Hi, next job: a robot for airport terminals that leads passengers to their gate, answers questions and carries their hand luggage. It should read as a figure, with a screen on its chest, arms that needn't do any work, and a head that turns at least 40° to either side and nods 10° up and down. The buyer is an airport operator that runs its own fleet and pays for its repairs, so battery, drive wheels and scuffed covers have to be changed in its workshop with hand tools. Plan on 500 a year.

The closed bay takes one cabin case of 560 x 360 x 230 mm, up to 20 kg. It opens and shuts by itself, stays locked against a 50 N tug, and can be opened by staff when the battery is flat. While shutting, its closing edge may squeeze a hand with 30 N at most. The robot has to stay under 1,450 mm tall, 550 wide, 650 long and 65 kg. It walks with people at 1 m/s for 8 hours, indoors at 10 to 35 °C, crosses 5 mm lift sills, and climbs a 1:12 ramp fully loaded, where it must also stand still without power. The whole touch area lies between 850 and 1,200 mm above the floor, for standing people and wheelchair users.

It charges at the operator's existing docks. These have two sprung tongues, one above the other, 96 and 121 mm above the floor and 30 mm proud of the dock's face. They give 25.5 V at 6 A, and there's an infrared beacon to home on. We're a small robot builder: nobody here welds, and our deburring drum only takes small parts.

# The design

**Stacking a suitcase under a face**

The case decides the layout. My shells, harness and bumper take about 126 mm of length outside the bay, so a case lying lengthwise needs 560 + 126 = 686 mm, over the 650 limit. Lying across, it is wider than the robot may be. So it stands upright and goes in edge first. The bay is 324 wide, about 436 deep on its centre line and 606 high from mat to roof. Wheels, battery and navigation computer go below it, the display computer and screen above, then the head. The top comes to 1,312 mm.

The pieces come to 57 kg and the harness to about 1, so I reckon with 58 kg empty and 78 kg loaded. On a 1:12 ramp the loaded robot pulls downhill with 78 × 9.81 × 0.083 = 64 N.

**Grip without lifting the casters**

Two drive wheels on the middle line let it turn on the spot, and four 75 mm casters steady it. If all six were rigid, a caster on a sill would lift a drive wheel off the floor. So each drive wheel slides on two 12 mm posts, 10 mm down and 15 up, under two coil springs. A spring of 2 mm wire with 11 coils gives about 1.8 N/mm. Squeezed from 102 to 66 mm it pushes with 65 N. With the 4 kg of each wheel unit, the two wheels press on the floor with about 340 N, which leaves 230 N on the casters when empty. Stronger springs would grip better and steady the body less.

A geared motor beside each wheel would need the space between the carriers, where the battery stands. I buy 165 mm hub motors instead: 6 N m rated, with a spring-applied brake of 6 N m in each. The ramp asks 64 × 0.0825 / 2 = 2.6 N m per wheel. Rated pull is 12 / 0.0825 = 145 N, which needs a friction of 0.43. With the case at the front of the bay, the front casters carry about 275 N, so a 5 mm sill takes 275 × tan 30° = 159 N for a moment. The motors' peak of 15 N m each covers that, at a friction of about 0.47.

The dock's 25.5 V suits a seven-cell lithium iron phosphate pack, 22.4 V and 25 Ah. That is 560 Wh against an average, pauses included, of 62 W × 8 h = 496 Wh.

**A frame without welds**

Five plates are held apart by turned posts and, around the bay, by four slotted aluminium uprights; everything is screwed. The chassis plate is 4 mm steel and the deck above it 8 mm aluminium, since the casters hang from it. All plates are laser cut. All five are too big for our drum, so their edges are chamfered instead.

A 27.5 mm slot between base and body lets a lidar look out at 220 mm height. The six black posts that cross the slot stand behind it, so it sees over 260° without a break.

**Doors in a crowd**

One door would swing some 250 mm out ahead of the body, at the passenger. Two leaves reach about 80. Each hangs on two swan-neck arms, one under the bay's floor and one above its roof, so the bay's mouth stays clear. The arms curve round the side shell's edge as the leaf opens to 95°.

Both arms are pinned to one upright shaft, turned by a gearmotor above the roof. A leaf with its arms weighs about 1.2 kg; on a ramp it asks under 0.2 N m of the motor's 1.5. The drivers hold the motors to that, since their peak of 3 N m would press a hand by the hinge, 64 mm from the shaft, with 47 N. A solenoid latch holds each upper arm, so a tug at a leaf's foot twists the shaft. With 50 N at 170 mm, a 14 mm stainless shaft gives 3.5 mm there. Latch play, pins and arm add about 2, so the foot moves some 5.5 mm, less than a finger's 8. A 12 mm shaft would twist by 6.2 and bring the sum past 8.

**Neck and head**

The head's leads should run through the pan axis, so the neck is a hollow shaft with a 16 mm bore in two 25 x 37 x 7 bearings. A 2 N m servo beside it drives through 30 and 60 teeth, for about 3.6 N m after losses. Putting the servo on the axis would save the gears but block the bore.

A second servo tilts the head. A 1.5 kg head with its centre 90 mm above the axis asks 15 × 0.09 × sin 15° = 0.35 N m of its 2. Trunnions in plain bushes carry the weight, so that servo gives torque only. Steel stops sit just past 45° of pan and 15° of tilt.

**Covers, wiring, building and repair**

At 500 a year I injection mould the covers in ABS, 3 mm thick for the large ones and 2.5 for the small. Thermoformed shells would need trimming, and glued-in bosses or tabs on more than a dozen covers per robot. Moulding asks for draft, radiused inside corners and ribs thinner than the wall. Silver covers are painted; black ones are moulded in colour. The bumper is soft TPU over a safety edge.

The main harness climbs behind the bay liner through 25 mm grommets, with plugs at base, chest and head. The stop button has two contacts, each opening one of two relays in series; the wheel brakes close and the computers stay on.

We build upward: chassis plate, wheel units, the deck with its casters and sensors, battery, base covers, bay, door hinges, side covers, door leaves, neck, back and chest, head. The battery stands on a hatch and comes out downward once the base front is off and its plugs are pulled. For a wheel, skirt and bumper drop off together, then the back and the base shells come off; its leads are unplugged, two screws are loosened from below, and the wheel slides out sideways.

**Against the brief**

- Size: met, 1,312 of 1,450 mm high, 483 of 550 wide over the arms and 563 of 650 long.
- Mass: met at an estimated 58 kg of 65; to be weighed. The larger pack, wider base, ballast and safety scanner may add 7 kg at most.
- Case and 20 kg: met. 560 × 360 × 230 goes into 606 × 436 × 324, and even a 100 mm strip of the steel floor, 280 mm between posts, bears 196 N at 51 MPa of its 235.
- Speed: met, 835°/s × 82.5 mm radius = 1.2 m/s, for 1 asked.
- Ramp: met, climbing and holding. It takes 64 N; the motors at rated torque give 145 N, the brakes without power as much, and the tyres need a friction of only 64 / 340 = 0.19.
- 5 mm sill: to be tested. It takes 159 N, over the rated pull of 145, and good grip.
- 8 hours: missed if it never pauses, otherwise to be tested. The estimated average of 62 W leaves 11 % of a new pack, so a well-aged one falls short. Walking without a break, with both brakes held open, takes some 80 W, which a new pack gives for about 7 hours. To last even when aged to 80 %, the pack needs 80 × 8 / 0.8 / 22.4 = 36 Ah, and must grow to 40 since the 80 W are an estimate; room for it and some 3.1 kg more have to be found.
- Touch area: met, 981 to 1,090 mm, within 850 to 1,200.
- Head: met, 45° and 15° each way, for 40° and 10°.
- Dock: met for charging. The contacts lie 12 mm behind the bumper, so the tongues touch with 18 mm still to go. The two infrared receivers need a 38 kHz beacon; I still have to ask the buyer whether theirs is.
- Temperature: the leaves can grow 1.5 mm on their lower pins and need about 1.1 over 25 °C. The rest is to be tested.
- Locked bay: the latches hold, with 50 × 170 / 129 = 66 N on a 10 × 8 mm steel bolt, and the foot gives 5.5 mm. How far the middle of a leaf's free edge flexes is to be tested.
- Squeeze: met for a steady squeeze, even with a ramp's 0.2 N m added: 1.7 N m / 0.14 m = 12 N at the closing edges and 1.7 / 0.064 = 27 N by the hinge, of 30. The motors' true torque at their current limit and the first knock are to be tested, and so is whether the leaves still close at that limit.
- Flat battery: a key in the back lifts both latches; the pull needed against the gearmotors is to be tested.
- Hand-tool repair: met for battery and wheels, though the robot must be raised. Most covers are screwed on, but each side shell is bonded to its dark panel, which tucks behind the chest cover, so the side, shoulder and chest covers and the screen come off only after the head. Covers are met all the same, as hand tools do it and the bonded pair is changed as one.
- 500 a year: the processes suit it; not costed.

Some weak spots remain. A steady sideways push of about 570 × 126 / 1,110 = 65 N at the shoulder tips the empty robot, and far less lifts its casters. The casters must stand wider, on a base grown toward the 550 mm allowed, with ballast low down and stronger wheel springs to carry it, or the casters would climb sills even harder; spacing, mass and springs have to be worked out. An emergency stop when empty nods the body by an estimated 4°, still to be tested; how far apart the casters must stand lengthwise has to be worked out with it. At a friction of 0.6 the loaded robot needs at least 0.28 m to stop from full speed, far more than the bumper can yield, so lidar and cameras must slow it first. In case their computer hangs, a safety-rated scanner must open the drive relays and close the wheel brakes by itself; its fit in the slot has to be worked out. And with a dead battery the brakes stay shut, so the robot can't be rolled away. They need a release by hand or a socket that feeds them from outside; the model has neither yet.

**Easily tipped, and short of charge**

The model that follows still has the narrow stance, plain lidar and 25 Ah pack. All three hold up its release: the first two for people's safety, the pack for the 8 hours.

design.py (build123d, millimetres) builds the pieces and their assembly, and ends with product, the parts list, where each made piece names the folder of its shop programs. Its other words: bodies: what moves as one, the first standing still; joins: how the copies of a body hold; joints: a tree, each at 0 in the pose drawn; stops: copies that meet at the end of a range; couples: gears, screws, belts and cables; rolls: how it runs on the floor; springs: their two ends; cables: drawn only; order: each copy with the way it comes from, and how far; show: about six seconds of the product at work; along: threaded on before the wire is fixed; carries: the load of its use; yearly: how many are made in a year; spec: the ratings, loads, sizes and flows of such a product; drives: what moves each axis; tools: tool points with their payload; tolerances: datums, sizes and fits that matter, by piece. Part 1 of 4:

FILE: design.py
"""Airport guide and luggage robot: a wheeled base, a bay behind two powered doors, a chest screen and a pan and tilt head."""

import math
from functools import cache

from build123d import *


# ---------------------------------------------------------------- outer form
PLAN_POWER = 3.6  # base and body are superellipses in plan
WALL = 3  # large covers
THIN = 2.5  # small covers
SEAM = 0.5
PANE_T = 1  # windows and lids cut from thin sheet
DRAFT = 0.75
COVE = WALL / 2  # radius in the mouldings' inside corners
SHUT_OFF = 4  # lean of an edge on which a mould's halves shut
BODY_ROWS = [(234, 222, 267), (654, 212.5, 262), (1074, 196, 257)]  # height, half width, half depth
BODY_FOOT, BODY_TOP = BODY_ROWS[0][0], BODY_ROWS[-1][0]
WAIST = 910.5  # seam between side shells and chest surround
BACK_SEAM = 165

# Base
BASE_X, BASE_Y = 222, 272
BASE_FOOT, BASE_SILL, BASE_EDGE, BASE_TOP = 38, 62, 200, 206.5
BASE_SEAM = 180
SILL_STEP = (124, 154)
ARCH_Z, ARCH_R, ARCH_RISE = 62, (110, 88), 3
BROW = [(66, -240, 45), (174, -194, 40), (240, -208)]  # top edge of the sensor brow, right half, with the radii of its blends
BROW_LEAN, LEDGE_Z, LEDGE_SLOPE = 35, 174, 2
WINDOW_X, WINDOW_Z, WINDOW_L, WINDOW_H = 125, 189, 72, 12
SONAR_X, SONAR_Z, SONAR_Y, SONAR_D, SONAR_SPLAY, SONAR_CONE = 123, 146, 249, 19, 17, 25
EYE_X, EYE_Z = 13, 143
CONTACT_Z, CONTACT_L, CONTACT_H, CONTACT_T, CONTACT_SCREW = (96, 121), 50, 14, 7, 15
CONTACT_BOSS = (40, 8)  # reaches through the shell
LIGHT_FOOT, LIGHT_END = 53, 208
SKIRT_FOOT, SKIRT_TOP, SKIRT_INSET = 25, 72, (4.3, 3.4)
BUMPER_NOSE, BUMPER_POWER, BUMPER_FOOT, BUMPER_KNEE = (3, 19), 3.4, 32, 44  # how far it stands out at the sides, and in front to lead chest and contacts
BUMPER_PROUD, BUMPER_STRIP, FLOOR_LAMP = 1.5, (100, 7), (150, -242)  # the corner strips: where they start, and their height
BUMPER_T, BUMPER_LAND, BUMPER_Z, SAFETY_EDGE = 2, 5, 38, (8, 10)  # depth and height of the switch
LEAD_NOTCH, LAMP_WAY = (4.5, 35), (22, -248)  # ways of the leads to bumper, light line and floor lamps
SKIRT_SCREWS = [(74, -250), (200, -128), (200, 128), (74, 250)]
FRONT_LUG, REAR_LUG, SIDE_LUG = (142, 192), (70, 252), (183, 164)  # screws of the base shells
LUG_W, LUG_DRAFT, DRIVER_WAY = 14, 0.6, 10  # a driver reaches them through the bay floor

# Doors
DOOR_TOP, DOOR_EDGE, DOOR_CORNER, DOOR_GAP, DOOR_SPLIT = 908, 181.5, 40, 4, 3
DOOR_RIM, DOOR_RIBS = 13, (400, 570, 740)
DOOR_AXIS, DOOR_SWING = (173, -122), 95
DOOR_ARM_Z, DOOR_ARM_T = (235, 887), 10
DOOR_FOOT_Y, DOOR_FOOT_W, DOOR_BOSS_X = -233, 12, (14, 76)
LEAF_PIN_X, LEAF_PIN, LEAF_TAB, LEAF_FLOAT = (28, 100), (5, 16), (16, 2), 1.5  # a leaf's foot slides on upright pins as it grows

# Sides, arms and back
PANEL = [(BACK_SEAM + 40, 378), (-86, 378, 80), (-112, 1040, 120), (BACK_SEAM + 40, 1040)]  # y, z, corner radius
SIDE_BOSS_Z = (300, 520, 820)
ARM_ORIGIN, ARM_LEAN = (208, 13, 953), 2  # inner face of the right arm at its shoulder
ARM_ELBOW, ARM_TIP, ARM_RADII = (58, -168), (40, -376), (65, 52, 22)
ARM_T, ARM_PLATE_T, ARM_RING = 15, 5, (70, 58, 2.5)
ARM_SCREWS = [(-22, 0), (22, 0), ARM_ELBOW]
BACK_SCREW_X, BACK_SCREW_Z, BACK_FLANGE_Y = 90, (282, 854), 240
SOCKET_Z, SOCKET_D, KEY_Z = 640, 16, 975
BACK_RIB_X, BACK_TONGUE_Z = 130, (330, 560, 780, 1000)

# Chest and shoulders
CHEST_ORIGIN, CHEST_LEAN, CHEST_DEPTH = (0, -178, 1090), 37, 36  # top of the lit area
GLASS_X, GLASS_TOP, GLASS_FOOT, GLASS_POWER, GLASS_T, GLASS_RIM = 174, 15, 174, 2.9, 2, 6
SCREEN_W, SCREEN_H, SCREEN_T = 217, 136, 12
CHEST_BOSSES = [(-127, -38), (127, -38), (-127, -105), (127, -105)]
CHIN_SLOT, CHIN_SLOT_Z, CHIN_SCOOP = (104, 10), -25, (150, 16, 1)
SHOULDER = BODY_TOP + CHEST_DEPTH
SHOULDER_INSET, SHOULDER_ROUND = 6, 7
WELL_Y, WELL_L, WELL_W, WELL_DEEP = 142, 138, 76, 13  # the recess of the buttons
BUTTON_X, STOP_D, BUTTON_D = 38, 22, 16
COVER_SCREWS = [(x, WELL_Y + y) for x in (-56, 56) for y in (-24, 24)]
WEDGE_FOOT, WEDGE_TOP, WEDGE_H = (98, -161, -107), (68, -146, -118), 17  # width, front, rear
WEDGE_Z = SHOULDER - 0.5  # it is taped into a shallow recess
FRONT_WELLS = [(-22, -132), (22, -132)]  # the shoulder cover's front screws, under the neck foot
SHOULDER_TONGUES = (-50, 70)
SURROUND_SCREWS = [(x, y) for x in (-174, 174) for y in (-85, 110)]
LAND_DROP = 1  # widens the land on the surround's rim toward the chin

# Neck and head
NECK_R, TILT_Z = 48, 1143
PAN_SWING, TILT_SWING = 45, 15
HEAD_POWER = 4
HEAD_ROWS = [(1167, 106, -110, 108), (1225, 123, -119, 126), (1285, 135, -124, 140)]  # height, half width, front, rear
CHIN, CREASE = HEAD_ROWS[0][0], HEAD_ROWS[-1][0]
CROWN_FOOT, CROWN_ROW, CROWN_BULGE = CREASE + 0.3, (1312, 102, -94, 66), 0.55
CHIN_ROUND, VISOR_SEAM = 11, (-80, -56)
EAR_Y, EAR_Z, EAR_R, EAR_END = -18, 1226, 30, (105, 1196, 1270)
BROW_CAMERA_Z, BROW_CAMERA_Y = 1298, -118
HEAD_BOSSES = [(x, y) for x in (-66, 66) for y in (-45, 45)]
VISOR_BOSSES, VISOR_GAP = [(x, z) for x in (-81, 81) for z in (1212, 1248)], 0.3
CROWN_TONGUE_X, CROWN_TONGUE_Y = 50, (-30, 50)
MIC_Y, MIC_D, MIC_DEEP, CROWN_SCREW_R = -12, 104, 11.5, 43

# ---------------------------------------------------------------- chassis and frame
PLATE_T, DECK_T, ROOF_T, SHEET_T, BRACKET_T = 4, 8, 4, 3, 2
CHASSIS_Z, DECK_Z, FLOOR_Z, ROOF_Z, NECK_DECK_Z = 28, 196, 258, 871, 1067  # undersides
CHASSIS_TOP, DECK_TOP = CHASSIS_Z + PLATE_T, DECK_Z + DECK_T
CHASSIS_INSET = 8.5  # the plate's edge clears the radius inside the skirt
CHASSIS_BREAK = 0.3  # the outlines and openings of all five plates are chamfered on both sides; drawn square
FLOOR_TOP, ROOF_TOP, NECK_DECK_TOP = FLOOR_Z + PLATE_T, ROOF_Z + ROOF_T, NECK_DECK_Z + ROOF_T
WHEEL_X, WHEEL_D, WHEEL_W, AXLE_D, AXLE_FLATS = 181, 165, 50, 16, 14
AXLE_Z = WHEEL_D / 2
GUIDE_X, GUIDE_Y, GUIDE_D, BUSH_D, BUSH_L = 134, 40, 12, 14, 12
SPIGOT_D, SPIGOT_L, WASHER_M6 = 8.5, 3, (12, 6.4, 1.6)  # the guide posts stand in reamed holes
CARRIER_L, CARRIER_W, CARRIER_Z, CARRIER_H, CLAMP_Y, CLAMP_T = 108, 32, 75, 55, 17, 10
CARRIER_TOP = CARRIER_Z + CARRIER_H
BUMP, DROOP, STOP_BORE = 15, 10, 11.6
SPRING_WIRE, SPRING_D, SPRING_COILS, SPRING_FREE = 2, 22, 11, 102  # the drive wheels grip on sills and under their brakes, and the casters still steady the body
CASTER_X, CASTER_Y, CASTER_D, CASTER_TRAIL, CASTER_H, COLUMN_D = 126, 178, 75, 20, 100, 35
BASE_POST, BASE_POST_D = (198, 103), 16
BODY_POSTS, BODY_POST_D = [(x * s, y) for x, y in ((60, -118), (140, 0), (75, 165)) for s in (-1, 1)], 20
NECK_POSTS = [(x, y) for x in (-125, 125) for y in (-55, 160)]
UPRIGHT, UPRIGHT_X, UPRIGHT_Y = 20, 175, (-45, 130)
LINER_BACK, LINER_FRONT, LINER_R, JAMB_R, JAMB_ANGLE, JAMB_L = 193, -146, 30, 10, 60, 12
LINER_X = UPRIGHT_X - UPRIGHT / 2
TRUNK_Y, TRUNK_D, CLIP_Z = 209, 25, (450, 760)
LEAD_HOLE, HEAD_HOLE, READER_WAY = 14, 12, (0, -70)  # holes for grommets, which pass the leads' plugs
BATTERY, STRAP_Y, STRAP_W, STRAP_T, STRAP_SCREW_X = (150, 180, 115), 60, 30, 2, 99
PAD_T, PAD_SQUEEZE, HATCH_SCREW = 5, 1.5, (85, 88)
BATTERY_TOP = CHASSIS_Z + BATTERY[2]
LIDAR_Y, LIDAR_SIDE, LIDAR_HEAD_D, LIDAR_SCREW, SCAN_Z = -185, 64, 54, 26, 220
BEARING_6801, BEARING_6805, SEAT_PRESS, SEAT_SLIDE = (12, 21, 5), (25, 37, 7), 0.01, 0.03
SHAFT_D, SHAFT_WAY, SPACER_H, CROSS_PIN = 14, 16, 6, (4, 22)  # the door shaft carries the latch's hold down to the leaf's foot
HOUSING_D, HOUSING_H, HOUSING_PCD, HOUSING_SEAT = 38, 9, 30, 7
SWAN_R, SWAN_W, SWAN_FROM, SWAN_TO, SWAN_HUB = 80, 12, 168, 222, 24
COUPLING_D, COUPLING_H, MOTOR_SHELF_Z, MOTOR_OFFSET, MOTOR_PCD = 22, 24, 926, 7, 31
MOTOR_WALL_Y, MOTOR_FOOT_Y, MOTOR_BRACKET_W = -95, -72, 44
LATCH_LIFT, LATCH_WALL_Y, LATCH_Z, LATCH, LATCH_FOOT_Y = 10, -213, 902, (30, 31, 55), -195
LATCH_X, LATCH_BITE, BOLT_W, BOLT_T = 44, 6, 10, 8  # a latch for each leaf, out of reach from the centre seam
SENSE_R, SENSOR, SENSOR_HOLES, SENSOR_SEAT = 44, (30.5, 18, 10), [(-16, -6), (-16, 6)], 8
BUFFER, BUFFER_D, DOOR_STOP_R, DOOR_STOP_D = (30, 285.5), 10, 28, 6
RELEASE_NOTCH = (30, -224)  # a finger in the bay lifts a latch bolt through it
PAN_TEETH, PINION_TEETH, MODULE, GEAR_W, PINION_BORE = 60, 30, 1, 8, 6
PAN_CENTRES = MODULE * (PAN_TEETH + PINION_TEETH) / 2
PAN_HOUSING_H, PAN_FLANGE_D, PAN_FLANGE_T, PAN_PCD, PAN_BORE = 28, 60, 5, 51, 16
PAN_STOP_R, PAN_STOP_ANGLE, PAN_TAB_W = 52, PAN_SWING + 13, 12
SERVO_W, SERVO_T, SERVO_NOSE, SERVO_TAIL, HORN_T, HORN_PCD = 25, 32, 11, 35, 2.5, 14
SERVO_HOLES = [(x, y) for x in (-8, 8) for y in (18, 30)]  # across, and back from the output
GEAR_Z = NECK_DECK_Z - SERVO_T - HORN_T - GEAR_W
PAN_HOUSING_Z = NECK_DECK_TOP + PAN_FLANGE_T - PAN_HOUSING_H
TURNTABLE_Z = 1083
TURNTABLE_TOP = TURNTABLE_Z + SHEET_T
CRADLE_SCREWS = [(x, y) for x in (-7, 7) for y in (-16, 16)]
PILLAR_X, PILLAR_T, PILLAR_W, PILLAR_H, PILLAR_SCREW_Y = 31, 6, 46, 80, 18  # they carry the tilt bearings and the neck sleeve
TILT_BUSH, TRUNNION_FLANGE = (6, 8, 12, 1), (20, 2.5)  # bore, outside, flange and its thickness
TILT_STOP_R, TILT_STOP_ANGLE, TILT_STOP_PIN = 24, 58, (5, 16)
SLEEVE_FOOT = TURNTABLE_TOP + 10
HEAD_FRAME_Z, YOKE_W, YOKE_TAIL = 1195, 26, 10
CLINCH_M3 = (4.2, 0.9, 6.3, 1.5)  # shank and body, each with its height
YOKE_SCREWS = [(x, y) for x in (-9, 9) for y in (-7, 7)]
FACE_Y, FACE_Z, FACE = -92, 1230, (140, 78, 8)  # back of the face display

# Electronics: middle, size, half pitch of the screws
WHEEL_DRIVER = ((0, 178), (97, 150, 31), (36, 69))
NAV_COMPUTER = ((0, 10), (120, 100, 36), (50, 40))
CONVERTER = ((0, 150), (74, 60, 30), (30, 22))
DISPLAY_COMPUTER = ((82, 55), (110, 130, 38), (45, 55))
POWER_BOARD = ((0, -171), (130, 148, 2), (60, 69))
BODY_BOARD = ((-82, 55), (110, 130, 1.6), (50, 60))
BOARD_LIFT, FIN_H = 10, 6
POWER_PLUGS = {"battery": (-37, 57), "drive": (7, 57), "logic": (-27, -24), "trunk": (1, -24), "charge": (-46, -50),
               "light line": (-15, -61), "left lamp": (-29, -61), "right lamp": (-1, -61),
               "gauge": (60, 53), "host": (60, 38), "power button": (60, 27), "release button": (60, 17), "stop": (60, 4),
               "left brake": (60, -9), "right brake": (60, -19), "right eye": (60, -40), "left eye": (60, -53)}
BODY_PLUGS = {"supply": (-28, 55), "power button": (10, 55), "left door": (-28, -55), "left latch": (-8, -55), "right latch": (8, -55), "right door": (28, -55),
              "left shut": (-47, -40), "left open": (-47, -24), "left ring": (-47, -9), "right shut": (47, -42), "right open": (47, -28), "right ring": (47, -15),
              "pan": (47, 1), "tilt": (47, 19), "host": (47, 37)}
RING_WAY = (182, 71)
DEPTH_CAMERA, DEPTH_CAMERA_BACK, CAMERA_BRACKET_X, CAMERA_BRACKET_REACH = (78, 18, 18), -22.5, 24, 52
CHEST_CAMERA, CHEST_CAMERA_Y, CHEST_FLANGE = (100, 20, 12), -166, (60, -100)
VESA_PITCH = 75  # VESA MIS-D: four M4 on a square, centred on the back of the touchscreen
SCREEN_SCREWS = [(i * VESA_PITCH / 2, (j * VESA_PITCH - SCREEN_H) / 2) for i in (-1, 1) for j in (1, -1)]
FACE_SCREWS = [(x, z) for x in (-50, 50) for z in (-16, 16)]
IMU_Y, SPEAKER_X, SPEAKER_Y, SPEAKER = -118, 62, 208, (70, 36, 60)

PITCH = {3: 0.5, 4: 0.7, 5: 0.8, 6: 1, 10: 1.5}
CLEAR = {3: 3.4, 4: 4.5, 5: 5.5, 6: 6.6, 10: 11}  # ISO 273 medium
LOOSE_M4 = 5.5  # in and for long mouldings, whose shrinkage scatters
PILOT = {2.9: 2.4, 3.5: 2.9, 4.2: 3.5}  # thread-forming screws in plastic
UP, DOWN, LEFT, RIGHT, FRONT, REAR = (0, 0, 1), (0, 0, -1), (-1, 0, 0), (1, 0, 0), (0, -1, 0), (0, 1, 0)
STANDING = (Align.CENTER, Align.CENTER, Align.MIN)
HANGING = (Align.CENTER, Align.CENTER, Align.MAX)


# ---------------------------------------------------------------- geometry helpers
def sin(angle):
    return math.sin(math.radians(angle))


def cos(angle):
    return math.cos(math.radians(angle))


def tan(angle):
    return math.tan(math.radians(angle))


def polar(r, angle, about=(0, 0)):
    return about[0] + r * cos(angle), about[1] + r * sin(angle)


def four(x, y, about=(0, 0)):
    return [(about[0] + i * x, about[1] + j * y) for i in (-1, 1) for j in (-1, 1)]


def oval_points(half_x, half_y, inset, power, angles):
    """Points of a superellipse, moved inward along its normals."""
    points = []
    for angle in angles:
        r = (abs(cos(angle)) ** power + abs(sin(angle)) ** power) ** (-1 / power)
        u, v = polar(r, angle)
        normal = Vector(math.copysign(abs(u) ** (power - 1), u) / half_x, math.copysign(abs(v) ** (power - 1), v) / half_y).normalized()
        points.append((half_x * u - inset * normal.X, half_y * v - inset * normal.Y))
    return points


def ring(z, half_x, half_y, inset=0, middle=0, power=PLAN_POWER, start=90):
    """A closed outline; it starts at the rear (90) or at the front (270)."""
    points = oval_points(half_x, half_y, inset, power, [start + 7.5 * k for k in range(48)])
    return Wire([Edge.make_spline([(x, middle + y, z) for x, y in points], periodic=True, parameters=list(range(49)))])


def stacked(*runs):
    """One solid from lofts that follow each other, each through a run of rings."""
    walls = [face for run in runs for face in Solid.make_loft(run).faces() if face.geom_type != GeomType.PLANE]
    return Solid(Shell([Face(runs[0][0]), *walls, Face(runs[-1][-1])])).fix()


def rounded(points):
    """A face inside corners (u, v) or (u, v, radius)."""
    runs = []
    for before, corner, after in zip(points[-1:] + points[:-1], points, points[1:] + points[:1]):
        at = Vector(corner[:2])
        a, b = (Vector(before[:2]) - at).normalized(), (Vector(after[:2]) - at).normalized()
        half = a.get_angle(b) / 2
        r = corner[2] if len(corner) > 2 else 0
        runs.append([at + a * (r / tan(half)), at + (a + b).normalized() * (r / sin(half) - r), at + b * (r / tan(half))] if r else [at])
    edges = []
    for run, following in zip(runs, runs[1:] + runs[:1]):
        if len(run) == 3:
            edges.append(Edge.make_three_point_arc(*run))
        if (run[-1] - following[0]).length > 1e-6:
            edges.append(Edge.make_line(run[-1], following[0]))
    face = Face(Wire(edges))
    return face if face.normal_at().Z > 0 else -face


def shifted(points, distance):
    """An open run of corners, moved to its left; radii shrink or grow with it."""
    ways = [(Vector(b[:2]) - Vector(a[:2])).normalized() for a, b in zip(points, points[1:])]
    moved = []
    for corner, a, b in zip(points, ways[:1] + ways, ways + ways[-1:]):
        step = Vector(-a.Y - b.Y, a.X + b.X) * (distance / (1 + a.dot(b)))
        radius = [r - math.copysign(1, a.cross(b).Z) * distance for r in corner[2:]]
        moved.append((corner[0] + step.X, corner[1] + step.Y, *radius))
    return moved


def prism(plane, face, start, end):
    return Solid.extrude(plane.offset(start) * face, plane.z_dir * (end - start))


def side_prism(points, start=-300, end=300):
    """An outline in (y, z), drawn out along x."""
    return prism(Plane.YZ, rounded(points), start, end)


def block(x0, x1, y0, y1, z0, z1):
    return Solid.make_box(x1 - x0, y1 - y0, z1 - z0, Plane((x0, y0, z0)))


def rod(at, way, d, length, draft=0):
    plane = Plane(origin=at, z_dir=way)
    return Solid.make_cone(d / 2, d / 2 + length * tan(draft), length, plane) if draft else Solid.make_cylinder(d / 2, length, plane)


def boss(at, way, screw, length):
    """A screw boss, from its mouth to its root."""
    return rod(at, way, 2 * screw, length, DRAFT) - rod(at, way, PILOT[screw], length, -0.55)


def obround(length, width, at=(0, 0)):
    return rounded([(at[0] + i * length / 2, at[1] + j * width / 2, width / 2) for i, j in ((-1, -1), (1, -1), (1, 1), (-1, 1))])


def oblong(x0, x1, y0, y1, r=0):
    return rounded([(x0, y0, r), (x1, y0, r), (x1, y1, r), (x0, y1, r)])


def taper(*sections):
    """A ruled solid through faces, each given with its height."""
    return Solid.make_loft([(Pos(0, 0, z) * face).outer_wire() for face, z in sections], ruled=True)


def tongue(place, drop, rise, reach=7):
    """A thin rib that stands out past a cover's rim and tucks inside its neighbour.
    place lies at the rim, on the neighbour's inner face; its x points inward and its z into the cover."""
    section = lambda edge, z: (oblong(edge, reach + z * tan(DRAFT), *[s * (0.7 + z * tan(LUG_DRAFT)) for s in (-1, 1)]), z)
    return place * (taper(section(1.6, -drop), section(0.3, 0)) + taper(section(-1, 0), section(-1, rise)))


def cut(*tools):
    add(list(tools), mode=Mode.SUBTRACT)


def keep(tool):
    add(tool, mode=Mode.INTERSECT)


def pierce(d, points):
    """Round holes in the sketch that is being drawn."""
    with Locations(*points):
        Circle(d / 2, mode=Mode.SUBTRACT)


def level_edges(form, *heights):
    """The edges that lie level at one of these heights."""
    return form.edges().filter_by(lambda edge: any(all(abs(edge.position_at(u).Z - z) < 0.01 for u in (0, 0.3, 0.6)) for z in heights))


def coved(form, *heights, r=COVE):
    """A form, or the room inside a cover, with its level edges at these heights rounded."""
    return form.solid().fillet(r, level_edges(form, *heights))


def mirrored(piece, about=Plane.YZ):
    with BuildPart() as other:
        add(piece.mirror(about))
    return other.part


# ---------------------------------------------------------------- the outer forms, each with its inner offsets
def body_size(z):
    """Half width and half depth at a height: a parabola through the three rows."""
    weights = [math.prod((z - other[0]) / (row[0] - other[0]) for other in BODY_ROWS if other is not row) for row in BODY_ROWS]
    return tuple(sum(w * row[k] for w, row in zip(weights, BODY_ROWS)) for k in (1, 2))


def body_depth(x, z):
    half_x, half_y = body_size(z)
    return half_y * (1 - (abs(x) / half_x) ** PLAN_POWER) ** (1 / PLAN_POWER)


def half_width(y, z):
    half_x, half_y = body_size(z)
    return half_x * (1 - (abs(y) / half_y) ** PLAN_POWER) ** (1 / PLAN_POWER)


@cache
def body_form(inset, start=90):
    return Solid.make_loft([ring(z, *body_size(z), inset, start=start) for z in range(170, 1171, 250)])


@cache
def base_form(inset):
    """Upright walls under a top edge that is chamfered at 45 degrees, and rounded on the inside."""
    edge = BASE_EDGE - inset * tan(22.5)
    rows = [(0, inset), (edge, inset), (edge + 40, inset + 40)]
    form = Solid.make_loft([ring(z, BASE_X, BASE_Y, i) for z, i in rows], ruled=True)
    return coved(form, edge, r=WALL) if inset == WALL else form


def brow_line(inset, z=BASE_TOP):
    whole = [(-p[0], *p[1:]) for p in reversed(BROW)] + BROW
    return shifted(whole, inset / cos(BROW_LEAN) - (BASE_TOP - z) * tan(BROW_LEAN))


def brow_recess(inset):
    mouth = [(rounded([*(line := brow_line(inset, z)), (line[-1][0], -330), (line[0][0], -330)]), z) for z in (160, 250)]
    ledge = [(y, LEDGE_Z - inset + (y + BASE_Y) * tan(LEDGE_SLOPE)) for y in (-340, -120)]
    recess = (taper(*mouth) & side_prism([*ledge, (-120, 260), (-340, 260)])).solid()
    foot = recess.faces().sort_by(Axis.Z)[0].edges().filter_by(lambda edge: edge.center().Y > -300 and abs(edge.center().X) < BASE_X)
    return recess.fillet(COVE + inset, foot)


def sonar_recess(side, inset):
    """A funnel that opens forward and outward."""
    way = Vector(side * sin(SONAR_SPLAY), -cos(SONAR_SPLAY), 0)
    throat = SONAR_D + 5 - 16 * tan(SONAR_CONE) + 2 * inset / cos(SONAR_CONE)
    funnel = rod(Vector(side * (SONAR_X - 1.5), -SONAR_Y, SONAR_Z) - way * 8, way, throat, 45, SONAR_CONE)
    funnel = (funnel & block(-200, 200, -320, -SONAR_Y + inset, 100, 200)).solid()
    return funnel.fillet(COVE + inset, funnel.faces().filter_by(Axis.Y).sort_by(Axis.Y)[-1].edges())


def base_recesses(inset, brow):
    return [sonar_recess(-1, inset), sonar_recess(1, inset), *([brow_recess(inset)] if brow else [])]


@cache
def base_end_form(inset, brow):
    return base_form(inset).cut(*base_recesses(inset, brow))


def base_end_room(brow):
    """The recesses meet the wall in a radius."""
    top, recesses = BASE_TOP + 6, base_recesses(WALL, brow)
    plain = base_form(WALL) & block(-240, 240, -290, 10 - BASE_SEAM, BASE_FOOT, top)
    room = plain.cut(*recesses).solid()
    return room.fillet(COVE, new_edges(plain, *recesses, combined=room) - level_edges(room, top))


@cache
def base_side_form(inset):
    slope = (ARCH_R[0] - ARCH_R[1]) / (2 * ARCH_RISE)
    arch = Solid.make_cone(ARCH_R[1] + 8 * slope, ARCH_R[1], 8, Plane(origin=(BASE_X + ARCH_RISE - 8 - inset, 0, ARCH_Z), x_dir=DOWN, z_dir=RIGHT))
    return base_form(inset) + (arch & block(0, 300, -200, 200, 5, 190))


def skirt_ring(z, inset):
    lean = (SKIRT_INSET[1] - SKIRT_INSET[0]) / (SKIRT_TOP - SKIRT_FOOT)
    return ring(z, BASE_X, BASE_Y, SKIRT_INSET[0] + lean * (z - SKIRT_FOOT) + inset)


@cache
def skirt_form(inset):
    return Solid.make_loft([skirt_ring(z, inset) for z in (SKIRT_FOOT + inset, 100)], ruled=True)


def skirt_room():
    """The flange meets the wall in a radius."""
    cove = [skirt_ring(SKIRT_FOOT + WALL + COVE * (1 - cos(a)), WALL + COVE * (1 - sin(a))) for a in (0, 22.5, 45, 67.5, 90)]
    return stacked(cove, [cove[-1], skirt_ring(100, WALL)])


def door_frame(inset):
    """The drafted edges of the right leaf."""
    def section(y):
        grow = (y + 250) * tan(DRAFT) - inset
        return (Plane.XZ.offset(-y) * oblong(DOOR_SPLIT - grow, 260, BODY_FOOT - grow, DOOR_TOP + grow)).outer_wire()
    return Solid.make_loft([section(-300), section(-150)], ruled=True)


def door_pocket(inset):
    return door_frame(inset) + block(-40, 260, -DOOR_EDGE - DOOR_CORNER - 2, -140, 190, 960)


def panel_outline(inset):
    return side_prism(shifted(PANEL, -inset), 100, 300)


ARM_PLANE = Plane(origin=ARM_ORIGIN, x_dir=REAR, z_dir=(cos(ARM_LEAN), 0, sin(ARM_LEAN)))


def arm_pads(inset):
    """The raised seats of the side panel, under the arm's shoulder and elbow."""
    return [ARM_PLANE * rod((*at, -inset), DOWN, d - 2 * inset, 14, 12) for at, d in (((0, 0), 80), (ARM_ELBOW, 44))]


def arm_outline(inset):
    """Shoulder, elbow and tip circles, joined by tangents."""
    (shoulder, elbow, tip), discs = ARM_RADII, [(0, 0), ARM_ELBOW, ARM_TIP]

    def tangent(first, second, side):
        run = Vector(discs[second]) - Vector(discs[first])
        turn = math.degrees(math.atan2(run.Y, run.X) + side * math.acos((ARM_RADII[first] - ARM_RADII[second]) / run.length))
        return Vector(polar(1, turn)), Vector(polar(1, turn)).dot(Vector(discs[first])) + ARM_RADII[first] - inset

    lines = [(Vector(0, 1), shoulder - inset), tangent(0, 1, -1), tangent(1, 2, -1), (Vector(0, -1), tip - ARM_TIP[1] - inset), tangent(1, 2, 1), tangent(0, 1, 1)]
    radii = [shoulder - inset, 3 * elbow + inset, tip - inset, tip - inset, elbow - inset, shoulder - inset]
    corners = []
    for (m, p), (n, q), r in zip(lines, lines[1:] + lines[:1], radii):
        det = m.X * n.Y - m.Y * n.X
        corners.append(((p * n.Y - q * m.Y) / det, (m.X * q - n.X * p) / det, r))
    return rounded(corners)


@cache
def arm_form(inset):
    top = ARM_PLATE_T + ARM_T - inset
    with BuildPart() as form:
        add(taper((arm_outline(inset - 0.6), ARM_PLATE_T - 12), (arm_outline(inset + 0.75), top)))
        fillet(form.faces().sort_by(Axis.Z)[-1].edges(), 7 - inset)
    return form.part


CHEST_PLANE = Plane(origin=CHEST_ORIGIN, x_dir=RIGHT, z_dir=(0, -cos(CHEST_LEAN), sin(CHEST_LEAN)))


def chest_y(z, depth=0):
    """Where a plane that lies so deep under the glass reaches a height."""
    return CHEST_ORIGIN[1] + (z - CHEST_ORIGIN[2]) * tan(CHEST_LEAN) + depth / cos(CHEST_LEAN)


def behind_mitre(gap):
    """What lies behind the joint between the fascia and the shoulder cover."""
    low, high = Vector(chest_y(BODY_TOP, CHEST_DEPTH) + gap, BODY_TOP), Vector(chest_y(SHOULDER) + gap, SHOULDER)
    ends = [low + (low - high) * 6, high + (high - low) * 3]
    return side_prism([*[(p.X, p.Y) for p in ends], (400, ends[1].Y), (400, ends[0].Y)])


FAN = [180 + 7.5 * k for k in range(25)]


def shield(points, z, top):
    """A U-shaped run of points, closed by straight sides and a straight top."""
    left, right = points[0], points[-1]
    curve = Edge.make_spline([(x, y, z) for x, y in points], tangents=[(0, -1, 0), (0, 1, 0)])
    corners = [(*right, z), (right[0], top, z), (left[0], top, z), (*left, z)]
    return Wire([curve, *[Edge.make_line(a, b) for a, b in zip(corners, corners[1:])]])


def glass_points(inset):
    return [(x, y + GLASS_TOP - 4) for x, y in oval_points(GLASS_X, GLASS_FOOT + GLASS_TOP - 4, inset, GLASS_POWER, FAN)]


def seat_points(inset):
    """Where the body's skin meets the plane that the fascia sits on, in the chest's own coordinates."""
    points = []
    for x, y in glass_points(0):
        way, near, far = Vector(x, y - GLASS_TOP + 4, 0).normalized(), 100, 300
        for _ in range(30):
            at = Vector(0, GLASS_TOP - 4, -CHEST_DEPTH) + way * ((near + far) / 2)
            p = CHEST_PLANE.from_local_coords(at)
            half_x, half_y = body_size(p.Z)
            inside = abs(p.X / half_x) ** PLAN_POWER + abs(p.Y / half_y) ** PLAN_POWER < 1
            near, far = ((near + far) / 2, far) if inside else (near, (near + far) / 2)
        points.append((at.X, at.Y))
    return shifted(points, inset)


@cache
def fascia_form(inset):
    top, seat = glass_points(inset - GLASS_RIM), seat_points(inset)
    at = lambda z: [(a[0] - (b[0] - a[0]) * z / CHEST_DEPTH, a[1] - (b[1] - a[1]) * z / CHEST_DEPTH) for a, b in zip(top, seat)]
    face = -inset - GLASS_T * bool(inset)
    return Solid.make_loft([shield(at(z), z, 90) for z in (-CHEST_DEPTH - 30, face)], ruled=True)


@cache
def shoulder_form(inset):
    lean = SHOULDER_INSET / CHEST_DEPTH
    r, centre = SHOULDER_ROUND - inset, SHOULDER - SHOULDER_ROUND * sin(80)
    at = lambda z, more: ring(z, *BODY_ROWS[-1][1:], more, start=270)
    edge = [at(centre + r * sin(a) - inset * (1 - sin(80)), SHOULDER_INSET - 1 + SHOULDER_ROUND - r * cos(a)) for a in (10, 27.5, 45, 62.5, 80)]
    with BuildPart() as form:
        add(stacked([at(BODY_TOP - 40, inset - 40 * lean), edge[0]], edge))
        well = lambda grow: oblong(-WELL_L / 2 - grow, WELL_L / 2 + grow, WELL_Y - WELL_W / 2 - grow, WELL_Y + WELL_W / 2 + grow, 14 + grow)
        recess = taper((well(inset - 2), SHOULDER - WELL_DEEP - inset), (well(inset + 0.5), SHOULDER + 3))
        cut(recess if inset else coved(recess, SHOULDER - WELL_DEEP))
        cut(*[rod((*at, NECK_DECK_TOP + WALL - inset), UP, 9 + 2 * inset, 30 + inset, 1) for at in COVER_SCREWS])
        cut(*[rod((*at, NECK_DECK_TOP + BRACKET_T + WALL - inset), UP, 9 + 2 * inset, CHEST_DEPTH + 5, 1) for at in FRONT_WELLS])
        if inset == WALL:
            roots = level_edges(form.part, SHOULDER - WALL, SHOULDER - WELL_DEEP - WALL)
            fillet([edge for face in form.faces().filter_by(Axis.Z) for wire in face.inner_wires() for edge in wire.edges() if edge in roots], COVE)
    return form.part


@cache
def wedge_form(inset):
    def section(z):
        width, front, rear = (a + (b - a) * z / WEDGE_H for a, b in zip(WEDGE_FOOT, WEDGE_TOP))
        return oblong(-width / 2 + 1.3 * inset, width / 2 - 1.3 * inset, front + 1.3 * inset, rear - 1.3 * inset, 8 - inset), z
    return taper(section(-30), section(WEDGE_H - inset))


@cache
def neck_form(inset):
    r, foot = NECK_R - inset, TURNTABLE_TOP - 30
    with BuildPart() as form:
        with BuildSketch(Plane.XZ):
            with BuildLine():
                start = polar(r, DRAFT, (0, TILT_Z))
                ThreePointArc(start, polar(r, 45, (0, TILT_Z)), (0, TILT_Z + r))
                Polyline((0, TILT_Z + r), (0, foot), (start[0] + (start[1] - foot) * tan(DRAFT), foot), start)
            make_face()
        revolve(axis=Axis.Z)
        cut(*[rod((x, 0, TURNTABLE_TOP + PILLAR_H + THIN - inset), UP, 6.5 + 2 * inset, 30, 1) for x in (-PILLAR_X, PILLAR_X)])
    return form.part


def head_ring(z, half_x, front, rear, inset, start=90):
    return ring(z, half_x, (rear - front) / 2, inset, (rear + front) / 2, HEAD_POWER, start)


def head_row(z):
    weights = [math.prod((z - other[0]) / (row[0] - other[0]) for other in HEAD_ROWS if other is not row) for row in HEAD_ROWS]
    return z, *(sum(w * row[k] for w, row in zip(weights, HEAD_ROWS)) for k in (1, 2, 3))


@cache
def head_form(inset, start):
    r, centre = CHIN_ROUND - inset, CHIN + CHIN_ROUND * sin(70) + inset * (1 - sin(70))
    chin = [head_ring(*head_row(centre - r * sin(a)), CHIN_ROUND - r * cos(a), start) for a in (70, 52.5, 35, 17.5, 0)]
    return stacked(chin, [chin[-1], *[head_ring(*head_row(centre + rise), inset, start) for rise in (72, 144)]])


def visor_region(gap):
    """What the face window takes of the head: all above the floor and ahead of the slanted seam."""
    seam = lambda z: (VISOR_SEAM[0] + (VISOR_SEAM[1] - VISOR_SEAM[0]) * (z - CHIN) / (CREASE - CHIN) - gap, z)
    sill = CHIN + THIN + 0.5 + gap
    return side_prism([(-200, sill), seam(sill), seam(CREASE + 10), (-200, CREASE + 10)])


@cache
def crown_form(inset):
    def section(z):
        u = (z - CREASE) / (CROWN_ROW[0] - CREASE)
        row = [a + (b - a) * u * (1 - CROWN_BULGE + CROWN_BULGE * u) for a, b in zip(HEAD_ROWS[-1], CROWN_ROW)]
        return head_ring(z - inset * 0.9, *row[1:], inset * 0.6)
    top = CROWN_ROW[0] - inset
    pad = lambda grow, z: (oblong(-15 - grow + inset, 15 + grow - inset, BROW_CAMERA_Y + inset - (BROW_CAMERA_Z - z) * tan(3), -80, 6 - inset), z)
    with BuildPart() as form:
        add(Solid.make_loft([section(z) for z in (CREASE - 8, CREASE + 10, top + inset * 0.9)]))
        brow, floor = taper(pad(6, CREASE - 4), pad(0, top - 3)), CROWN_ROW[0] - MIC_DEEP - inset
        add(coved(brow, top - 3) if inset == THIN else brow)
        cut(coved(rod((0, MIC_Y, floor), UP, MIC_D - 5 + 2 * inset, 30, 2), floor, r=COVE + inset))
        if inset == THIN:
            fillet(level_edges(form.part, top).filter_by(GeomType.CIRCLE), COVE)
    return form.part


# ---------------------------------------------------------------- moulded covers
def facet_plane(side):
    """The outer face of the brow at the middle of a camera window."""
    (x0, y0, _), (x1, y1, _) = brow_line(0, WINDOW_Z)[3:5]
    along = Vector(x1 - x0, y1 - y0, 0).normalized()
    at = Vector(x0, y0, WINDOW_Z) + along * ((WINDOW_X - x0) / along.X)
    normal = (side * along.Y * cos(BROW_LEAN), -along.X * cos(BROW_LEAN), sin(BROW_LEAN))
    return Plane(origin=(side * at.X, at.Y, at.Z), x_dir=(along.X, side * along.Y, 0), z_dir=normal)


def lug(at, way, edge):
    """A drafted tab that lies on the deck; way points from the screw to the wall, edge is where the deck ends."""
    def section(out):
        grow, under = out * tan(LUG_DRAFT), (out - edge) * tan(LUG_DRAFT)
        return oblong(-LUG_W / 2 - grow, LUG_W / 2 + grow, DECK_TOP - under, BASE_TOP - 0.3 + grow), out
    return Plane(origin=(*at, 0), x_dir=Vector(UP).cross(Vector(way)), z_dir=way) * taper(section(-7), section(30))


def end_lugs(front):
    x, y = FRONT_LUG if front else REAR_LUG
    return [(s * x, -y) for s in (-1, 1)]


@cache
def base_end_moulding(front):
    """The front or the rear base shell, both drawn facing -y."""
    with BuildPart() as shell:
        add(block(-240, 240, -290, -BASE_SEAM - SEAM, BASE_SILL, BASE_TOP))
        keep(base_end_form(0, front))
        cut(base_end_room(front).cut(*[lug(at, FRONT, 16 if front else 10) for at in end_lugs(front)]))
        cut(*[rod((s * SONAR_X, -SONAR_Y - 1, SONAR_Z), REAR, SONAR_D, WALL + 2) for s in (-1, 1)])
        if front:
            cut(*[Solid.extrude(Pos(0, -2, 0) * (facet_plane(s) * obround(WINDOW_L, WINDOW_H)), (0, 8, 0)) for s in (-1, 1)])
            cut(*[rod((s * EYE_X, -BASE_Y - 1, EYE_Z), REAR, 5.1, WALL + 2) for s in (-1, 1)])
            cut(*[prism(Plane.XZ, obround(*[size + SEAM for size in CONTACT_BOSS], (0, z)), BASE_Y - WALL - 1, BASE_Y + 1) for z in CONTACT_Z])
        else:  # vents
            cut(*[prism(Plane.XZ, obround(110, 4, (0, z)), BASE_Y - 12, BASE_Y + 2) for z in range(90, 150, 11)])
    return shell.part


@cache
def drilled_base_end(front):
    with BuildPart() as shell:
        add(base_end_moulding(front))
        cut(*[rod((*at, DECK_TOP - 1), UP, CLEAR[4], WALL + 2) for at in end_lugs(front)])
    return shell.part


@cache
def make_base_front():
    return drilled_base_end(True)


@cache
def make_base_rear():
    return drilled_base_end(False)


@cache
def base_side_moulding():
    (x, y), (low, high) = SIDE_LUG, SILL_STEP
    half = [(low, BASE_FOOT), (high, BASE_SILL), (BASE_SEAM, BASE_SILL), (BASE_SEAM, BASE_TOP)]
    with BuildPart() as shell:
        add(side_prism(half + [(-u, v) for u, v in reversed(half)], 150, 240))
        keep(base_side_form(0))
        cut(base_side_form(WALL).cut(*[lug((x, s * y), RIGHT, 22) for s in (-1, 1)]))
    return shell.part


@cache
def make_base_side():
    with BuildPart() as shell:
        add(base_side_moulding())
        cut(*[rod((SIDE_LUG[0], s * SIDE_LUG[1], DECK_TOP - 1), UP, CLEAR[4], WALL + 2) for s in (-1, 1)])
    return shell.part


@cache
def make_skirt():
    """One half of the black skirt: a wall, and a flange under the chassis plate."""
    with BuildPart() as skirt:
        add(block(SEAM / 2, 240, -290, 290, SKIRT_FOOT - 1, SKIRT_TOP))
        keep(skirt_form(0))
        cut(skirt_room(), block(0, LEAD_NOTCH[0], -290, -250, LEAD_NOTCH[1], 100))
        with BuildSketch(Plane.XY.offset(SKIRT_FOOT - 1)):
            add(Face(ring(0, BASE_X, BASE_Y, 14)))
            pierce(20, SKIRT_SCREWS)
            with Locations(*SKIRT_SCREWS):
                Circle(LOOSE_M4 / 2)
        extrude(amount=WALL + 2, mode=Mode.SUBTRACT)
    return skirt.part


def base_prism(inset, z0, z1):
    return Solid.extrude(Face(ring(z0, BASE_X, BASE_Y, inset)), (0, 0, z1 - z0))


def nose_ring(z, inset):
    return ring(z, BASE_X + BUMPER_NOSE[0], BASE_Y + BUMPER_NOSE[1], inset, power=BUMPER_POWER)


@cache
def bumper_form(inset):
    """An upright face, and a shoulder that slopes up to the light line."""
    sink = 0.65 * inset
    return Solid.make_loft([nose_ring(10, inset), nose_ring(BUMPER_KNEE - sink, inset), ring(LIGHT_FOOT - SEAM - sink, BASE_X, BASE_Y, inset - BUMPER_PROUD)], ruled=True)


BUMPER_ROOF, EDGE_FACE = LIGHT_FOOT - SEAM - BUMPER_LAND, SKIRT_INSET[0] - SAFETY_EDGE[0]


def bumper_hollow(more=0):
    """Open below, but for the rib that presses the safety edge."""
    rib = block(-240, 240, -300, -LIGHT_END - 26 - more, BUMPER_Z - 1 + more, BUMPER_Z + 1 - more) - base_prism(EDGE_FACE - 0.2 - more, 0, 100)
    ears = base_prism(BUMPER_T - BUMPER_PROUD + 0.2 - more, BUMPER_Z, BASE_SILL - SEAM - 3 + more) & block(-240, 240, 3 - LIGHT_END - more, 0, 0, 100)
    return (bumper_form(BUMPER_T - more) & block(-240, 240, -300, 0, 0, BUMPER_ROOF + more)) + ears - rib


@cache
def make_bumper():
    """A thin soft nose. Only its top edge and its two ears are stuck to the skirt, so its face swings in onto the switch."""
    start, high = BUMPER_STRIP
    with BuildPart() as bumper:
        add(bumper_form(0))
        add(base_prism(-BUMPER_PROUD + 0.2, BUMPER_ROOF, BASE_SILL - SEAM) & block(-240, 240, -LIGHT_END, 0, 0, 100))
        add((Solid.extrude(Face(nose_ring(BUMPER_Z - high / 2, -1)), (0, 0, high)) - block(-start, start, -300, 300, 0, 100)).solids())
        keep(block(-240, 240, -300, -SILL_STEP[1], BUMPER_FOOT, 100))
        cut(skirt_form(0), bumper_hollow())
    return bumper.part


def door_outline(gap, front=-300, foot=BODY_FOOT - 10):
    return [(front, foot), (-DOOR_EDGE + gap, foot), (-DOOR_EDGE + gap, DOOR_TOP + 1 + gap, DOOR_CORNER + gap), (front, DOOR_TOP + 1 + gap)]


LEAF_PINS, LEAF_TAB_Z = [(x, DOOR_FOOT_Y + DOOR_FOOT_W / 2) for x in LEAF_PIN_X], DOOR_ARM_Z[0] + DOOR_ARM_T + LEAF_FLOAT
LEAF_HOLE = LEAF_PIN[0] + 0.3


def leaf_tab(x, y):
    """Reaches in from the leaf's wall and lies over the lower arm."""
    def section(out):
        grow = (out + 7) * tan(LUG_DRAFT)
        return oblong(-LEAF_TAB[0] / 2 - grow, LEAF_TAB[0] / 2 + grow, -grow, LEAF_TAB[1] + grow), out
    return (Plane(origin=(x, y, LEAF_TAB_Z), x_dir=RIGHT, z_dir=FRONT) * taper(section(-7), section(45))) & body_form(WALL / 2)


def door_room():
    """The rim meets the wall in a radius."""
    room = (door_pocket(THIN) & body_form(WALL)).solid()
    wall = room.faces().sort_by(Axis.Y)[0]
    return room.fillet(COVE, wall.edges().filter_by(lambda edge: edge.center().Y < -DOOR_EDGE - DOOR_CORNER - 5 and edge.center().X > 0))


@cache
def door_moulding():
    """A curved leaf with a turned-in rim, three ribs, two bosses for the upper arm and two tabs for the lower."""
    z = DOOR_ARM_Z[1] + DOOR_ARM_T / 2
    with BuildPart() as door:
        add(side_prism(door_outline(0), -10, 250))
        keep(door_frame(0))
        keep(body_form(0))
        ribs = [side_prism([(-275, at - 1.2), (-235, at - 0.7), (-235, at + 0.7), (-275, at + 1.2)], -5, 250) for at in DOOR_RIBS]
        cut(door_room().cut(*ribs))
        cut(body_form(DOOR_RIM))
        add([boss((x, DOOR_FOOT_Y, z), FRONT, 4.2, body_depth(x, z) + DOOR_FOOT_Y - WALL / 2) for x in DOOR_BOSS_X])
        add([leaf_tab(*at) for at in LEAF_PINS])
    return door.part


@cache
def make_right_door():
    with BuildPart() as door:
        add(door_moulding())
        cut(*[rod((*at, LEAF_TAB_Z - 1), UP, LEAF_HOLE, LEAF_TAB[1] + 2) for at in LEAF_PINS])
    return door.part


@cache
def make_left_door():
    return mirrored(make_right_door())


def upright_bosses(heights):
    return [boss((UPRIGHT_X + UPRIGHT / 2, y, z), RIGHT, 4.2, 45) & body_form(WALL - 1) for y in UPRIGHT_Y for z in heights]


HORN = -DOOR_EDGE - DOOR_CORNER / 2


@cache
def make_right_side_shell():
    """The pillar behind the door and the band under the side panel."""
    with BuildPart() as shell:
        add(block(100, 240, HORN, BACK_SEAM - SEAM, BODY_FOOT, WAIST))
        cut(side_prism(door_outline(DOOR_GAP)))
        cut(panel_outline(0))
        keep(body_form(0))
        cut(body_form(WALL))
        add(upright_bosses(SIDE_BOSS_Z[:1]))
    return shell.part


@cache
def make_left_side_shell():
    return mirrored(make_right_side_shell())


PANEL_LAP = 10
ARM_LEAD, ARM_LEAD_D, RING_SLOT = (ARM_ELBOW[0], ARM_ELBOW[1] + 12), 10, (9, 5)  # way of the light ring's JST PH plug


@cache
def make_right_side_panel():
    """The dark side panel: flush outside, with a stepped lap that is bonded behind the side shell."""
    ahead = block(100, 300, -200, BACK_SEAM - SEAM, 300, 1100)
    with BuildPart() as panel:
        add((panel_outline(SEAM) & ahead) & body_form(0))
        add((panel_outline(-PANEL_LAP) & ahead) & body_form(WALL + 0.05))
        add(arm_pads(0))
        cut(panel_outline(SEAM + THIN) & body_form(WALL - 0.1))
        cut(body_form(WALL + THIN))
        cut(*arm_pads(WALL))
        add(upright_bosses(SIDE_BOSS_Z[1:]))
        cut(*[ARM_PLANE * rod((*at, 1), DOWN, 4, WALL + 2) for at in ARM_SCREWS], ARM_PLANE * rod((*ARM_LEAD, 1), DOWN, ARM_LEAD_D, WALL + 2))
    return panel.part


@cache
def make_left_side_panel():
    return mirrored(make_right_side_panel())


@cache
def make_right_arm_cover():
    with BuildPart() as arm:
        add(arm_form(0))
        split(bisect_by=Plane.XY.offset(ARM_PLATE_T))
        cut(arm_form(THIN))
        add([boss((*at, ARM_PLATE_T), UP, 3.5, ARM_T - THIN + 0.5) for at in ARM_SCREWS])
        x, y = ARM_ELBOW[0], ARM_ELBOW[1] + sum(ARM_RING[:2]) / 4
        cut(prism(Plane.XY, oblong(x - RING_SLOT[0] / 2, x + RING_SLOT[0] / 2, y - RING_SLOT[1] / 2, y + RING_SLOT[1] / 2, 1), ARM_T, 2 * ARM_T))
    return arm.part


@cache
def make_left_arm_cover():
    return mirrored(make_right_arm_cover())


def back_wells(inset):
    return [rod((x, BACK_FLANGE_Y + WALL - inset, z), REAR, 9 + 2 * inset, 30, 1.5) for x in (-BACK_SCREW_X, BACK_SCREW_X) for z in BACK_SCREW_Z]

def back_ribs():
    """Two upright ribs, and tongues that tuck inside the side covers."""
    ribs = [prism(Plane.XY, rounded([(x - 0.7, 232), (x + 0.7, 232), (x + 1.1, 262), (x - 1.1, 262)]), BODY_FOOT + 8, BODY_TOP - 14) & body_form(WALL / 2, 270) for x in (-BACK_RIB_X, BACK_RIB_X)]
    places = [Plane(origin=(s * (half_width(BACK_SEAM, z) - WALL - 0.2), BACK_SEAM, z), x_dir=(-s, 0, 0), z_dir=REAR) for s in (-1, 1) for z in BACK_TONGUE_Z]
    return ribs + [tongue(place, 7, 30, 9) & body_form(WALL / 2, 270) for place in places]


def back_hollow():
    return body_form(WALL, 270).cut(*back_wells(WALL))


@cache
def back_blank():
    with BuildPart() as blank:
        add(block(-240, 240, BACK_SEAM, 290, BODY_FOOT, BODY_TOP - SEAM))
        keep(body_form(0, 270))
        cut(*back_wells(0))
        cut(*[rod((x, BACK_FLANGE_Y - 1, z), REAR, LOOSE_M4, WALL + 2) for x in (-BACK_SCREW_X, BACK_SCREW_X) for z in BACK_SCREW_Z])
        cut(rod((0, BACK_FLANGE_Y, KEY_Z), REAR, SOCKET_D + 0.5, 40))
        grilles = [obround(60, 3.5, (x, ROOF_TOP + 12 + 9 * k)) for x in (-SPEAKER_X, SPEAKER_X) for k in range(5)]
        vents = [obround(60, 3.5, (x, 1010 + 9 * k)) for x in (-SPEAKER_X, SPEAKER_X) for k in range(3)]
        cut(*[prism(Plane.XZ, slot, -280, -BACK_FLANGE_Y) for slot in grilles + vents])
    return blank.part


@cache
def make_back_shell():
    with BuildPart() as shell:
        add(back_blank())
        cut(back_hollow(), rod((0, BACK_FLANGE_Y, SOCKET_Z), REAR, SOCKET_D + 0.5, 40))
        add(back_ribs())
    return shell.part


def surround_outline(lower=0):
    sill, top, depth = WAIST + SEAM, BODY_TOP - SEAM - lower, CHEST_DEPTH + SEAM + lower
    return [(chest_y(sill, depth), sill), (BACK_SEAM - SEAM, sill), (BACK_SEAM - SEAM, top), (chest_y(top, depth), top)]


def surround_arch():
    """Follows the top of the side panel, and runs out of its radius at the lean of a shut-off"""
    _, (foot_y, foot_z, _), (y, top, r), (rear, _) = PANEL
    lean, low = math.degrees(math.atan2(foot_y - y, top - foot_z)), WAIST - 20
    corner = y + r * (tan(45 + lean / 2) - tan(45 - SHUT_OFF / 2))
    return [(rear, low), (corner - (top - low) * tan(SHUT_OFF), low), (corner, top, r), (rear, top)]


def surround_land():
    """Under the chin the rim is cut at a slant to the wall; this ends it in a land, square to the fascia's seat."""
    outline = shield([(x, y - LAND_DROP) for x, y in seat_points(WALL + SEAM)], 0, GLASS_TOP)
    return prism(CHEST_PLANE, Face(outline), -CHEST_DEPTH - WALL, -CHEST_DEPTH) & block(-240, 240, -290, -DOOR_EDGE, WAIST, BODY_TOP)


@cache
def make_chest_surround():
    """The silver band round the chest and over both side panels, with four tabs on the neck deck."""
    tabs = [block(min(x - s * 9, s * 220), max(x - s * 9, s * 220), y - 10, y + 10, NECK_DECK_TOP, BODY_TOP + 5) for x, y in SURROUND_SCREWS for s in [math.copysign(1, x)]]
    with BuildPart() as shell:
        add(side_prism(surround_outline()))
        cut(side_prism(surround_arch()))
        keep(body_form(0))
        cut(body_form(WALL).cut(*tabs))
        cut(surround_land())
        cut(*[rod((*at, NECK_DECK_Z), UP, LOOSE_M4, 10) for at in SURROUND_SCREWS])
    return shell.part


def glass_face(inset):
    return Face(shield(glass_points(inset), 0, GLASS_TOP - inset))


SCREEN_BACK = -GLASS_T - WALL - SCREEN_T


def chin_slot():
    """The camera's slot, in a shallow scoop."""
    scoop = prism(Plane.XZ, obround(*CHIN_SCOOP[:2], (0, CHIN_SLOT_Z)), GLASS_FOOT - 12, GLASS_FOOT + 60) - Pos(0, CHIN_SCOOP[2], 0) * fascia_form(0)
    return scoop + prism(Plane.XZ, obround(*CHIN_SLOT, (0, CHIN_SLOT_Z)), GLASS_FOOT - 12, GLASS_FOOT + 60)


def screen_opening():
    return oblong(-SCREEN_W / 2 - SEAM, SCREEN_W / 2 + SEAM, -SCREEN_H - SEAM, SEAM, 1)


@cache
def make_chest_fascia():
    """The black chest tray that carries the glass and frames the screen."""
    with BuildPart() as fascia:
        add(fascia_form(0))
        split(bisect_by=Plane.XY.offset(-CHEST_DEPTH))
        cut(CHEST_PLANE.to_local_coords(behind_mitre(-SEAM / 2)))
        cut(coved(fascia_form(WALL), -GLASS_T - WALL), prism(Plane.XY, glass_face(-0.3), -GLASS_T, 1), chin_slot())
        cut(prism(Plane.XY, screen_opening(), -10, 0))
        add([boss((*at, SCREEN_BACK), UP, 3.5, SCREEN_T + 0.5) for at in CHEST_BOSSES])
    return fascia.part


WEDGE_LEAD, WEDGE_LEAD_D = (0, -124), 10
WEDGE_RELIEF = (12, 4, 0.7)  # width, length and depth of the pocket under the foot's gate


def shoulder_tongues():
    """They tuck inside the chest surround and the back shell."""
    places = [((s * (half_width(y, BODY_TOP) - WALL), y), (-s, 0, 0)) for s in (-1, 1) for y in SHOULDER_TONGUES]
    places += [((x, body_depth(x, BODY_TOP) - WALL), FRONT) for x in (-SPEAKER_X, SPEAKER_X)]
    return [tongue(Plane(origin=(*at, BODY_TOP), x_dir=way, z_dir=UP), 5, CHEST_DEPTH) & shoulder_form(WALL / 2) for at, way in places]


@cache
def shoulder_moulding():
    with BuildPart() as cover:
        add(shoulder_form(0))
        keep(behind_mitre(SEAM / 2))
        cut(shoulder_form(WALL), base_prism(-10, BODY_TOP - 50, BODY_TOP).cut(block(-100, 100, 80, 200, 1000, 1100), block(-40, 40, -142, -120, 1000, 1100)))
        holes = [((0, 0), 2 * NECK_R + 3), ((0, WELL_Y), STOP_D + 0.3), *[((x, WELL_Y), BUTTON_D + 0.2) for x in (-BUTTON_X, BUTTON_X)]]
        cut(*[rod((*at, SHOULDER + 1), DOWN, d, WELL_DEEP + WALL + 2) for at, d in holes])
        cut(*[rod((*at, NECK_DECK_Z), UP, CLEAR[4], 10) for at in COVER_SCREWS + FRONT_WELLS])
        cut(prism(Plane.XY, oblong(-WEDGE_FOOT[0] / 2 - 0.2, WEDGE_FOOT[0] / 2 + 0.2, WEDGE_FOOT[1] - 0.2, WEDGE_FOOT[2] + 0.2, 8.2), WEDGE_Z - 0.1, SHOULDER + 1))
        width, length, depth = WEDGE_RELIEF
        cut(block(-width / 2, width / 2, WEDGE_FOOT[2] + 0.2 - length, WEDGE_FOOT[2] + 0.2, WEDGE_Z - depth, SHOULDER))
        add(shoulder_tongues())
    return cover.part


@cache
def make_shoulder_cover():
    with BuildPart() as cover:
        add(shoulder_moulding())
        cut(rod((*WEDGE_LEAD, SHOULDER), DOWN, WEDGE_LEAD_D, WALL + 2))
    return cover.part


WEDGE_LEAN = math.degrees(math.atan2(WEDGE_TOP[1] - WEDGE_FOOT[1], WEDGE_H))
WEDGE_EYE = Plane(origin=(0, WEDGE_FOOT[1] + 10 * tan(WEDGE_LEAN), 10), x_dir=RIGHT, z_dir=(0, -cos(WEDGE_LEAN), sin(WEDGE_LEAN)))


@cache
def wedge_moulding():
    with BuildPart() as wedge:
        add(wedge_form(0))
        split(bisect_by=Plane.XY)
        cut(coved(wedge_form(THIN), WEDGE_H - THIN))
    return wedge.part


@cache
def make_neck_foot():
    """The neck's foot behind the screen, with the eye of the code reader."""
    with BuildPart() as wedge:
        add(wedge_moulding())
        cut(WEDGE_EYE * rod((0, 0, 1), DOWN, 6, THIN + 2))
    return wedge.part


def neck_opening():
    return prism(Plane.XY, oblong(-23, 23, -29, 29, 6), TILT_Z, TILT_Z + NECK_R + 1)


@cache
def make_neck_sleeve():
    """Its dome is centred on the tilt axis, so that the head's collar slides over it."""
    with BuildPart() as sleeve:
        add(neck_form(0))
        split(bisect_by=Plane.XY.offset(SLEEVE_FOOT))
        cut(neck_form(THIN), neck_opening())
        cut(*[rod((x, 0, TILT_Z + 15), UP, CLEAR[3], 12) for x in (-PILLAR_X, PILLAR_X)])
    return sleeve.part


def ear_band():
    """The groove on each cheek, a closed loop."""
    end, low, high = EAR_END
    def loop(grow):
        front, r = EAR_Y - EAR_R - grow, EAR_R - 1 + grow
        return rounded([(end + grow, low - grow, 6 + grow), (end + grow, high + grow, 6 + grow), (front, EAR_Z + EAR_R + grow, r - 3), (front, EAR_Z - EAR_R - grow, r - 3)])
    return loop(1.5) - loop(-1.5)


COLLAR_FOOT = CHIN - 5


def collar_bore():
    r = lambda z: math.sqrt((NECK_R + 1.5) ** 2 - (z - TILT_Z) ** 2)
    return Solid.make_cone(r(COLLAR_FOOT) + 0.5, r(CHIN + THIN) - 0.5, CHIN + THIN + 2 - COLLAR_FOOT, Plane((0, 0, COLLAR_FOOT - 1)))


@cache
def make_head_shell():
    """Floor, cheeks and back of the head, with the collar over the neck."""
    with BuildPart() as shell:
        add(head_form(0, 270))
        split(bisect_by=Plane.XY.offset(CREASE), keep=Keep.BOTTOM)
        cut(head_form(THIN, 270), visor_region(0))
        cut(*[prism(Plane.YZ, ear_band(), *span) - head_form(1, 270) for span in ((-160, -80), (80, 160))])
        add(rod((0, 0, COLLAR_FOOT), UP, 2 * NECK_R + 1, CHIN + 1 - COLLAR_FOOT, 1))
        cut(collar_bore())
        add([boss((*at, HEAD_FRAME_Z), DOWN, 3.5, HEAD_FRAME_Z - CHIN - THIN + 0.5) for at in HEAD_BOSSES])
    return shell.part


@cache
def make_face_window():
    with BuildPart() as window:
        add(head_form(0, 90))
        split(bisect_by=Plane.XY.offset(CREASE), keep=Keep.BOTTOM)
        keep(visor_region(VISOR_GAP))
        cut(head_form(THIN, 90))
        add([boss((x, FACE_Y, z), FRONT, 2.9, 30) & head_form(THIN - 0.5, 90) for x, z in VISOR_BOSSES])
    return window.part
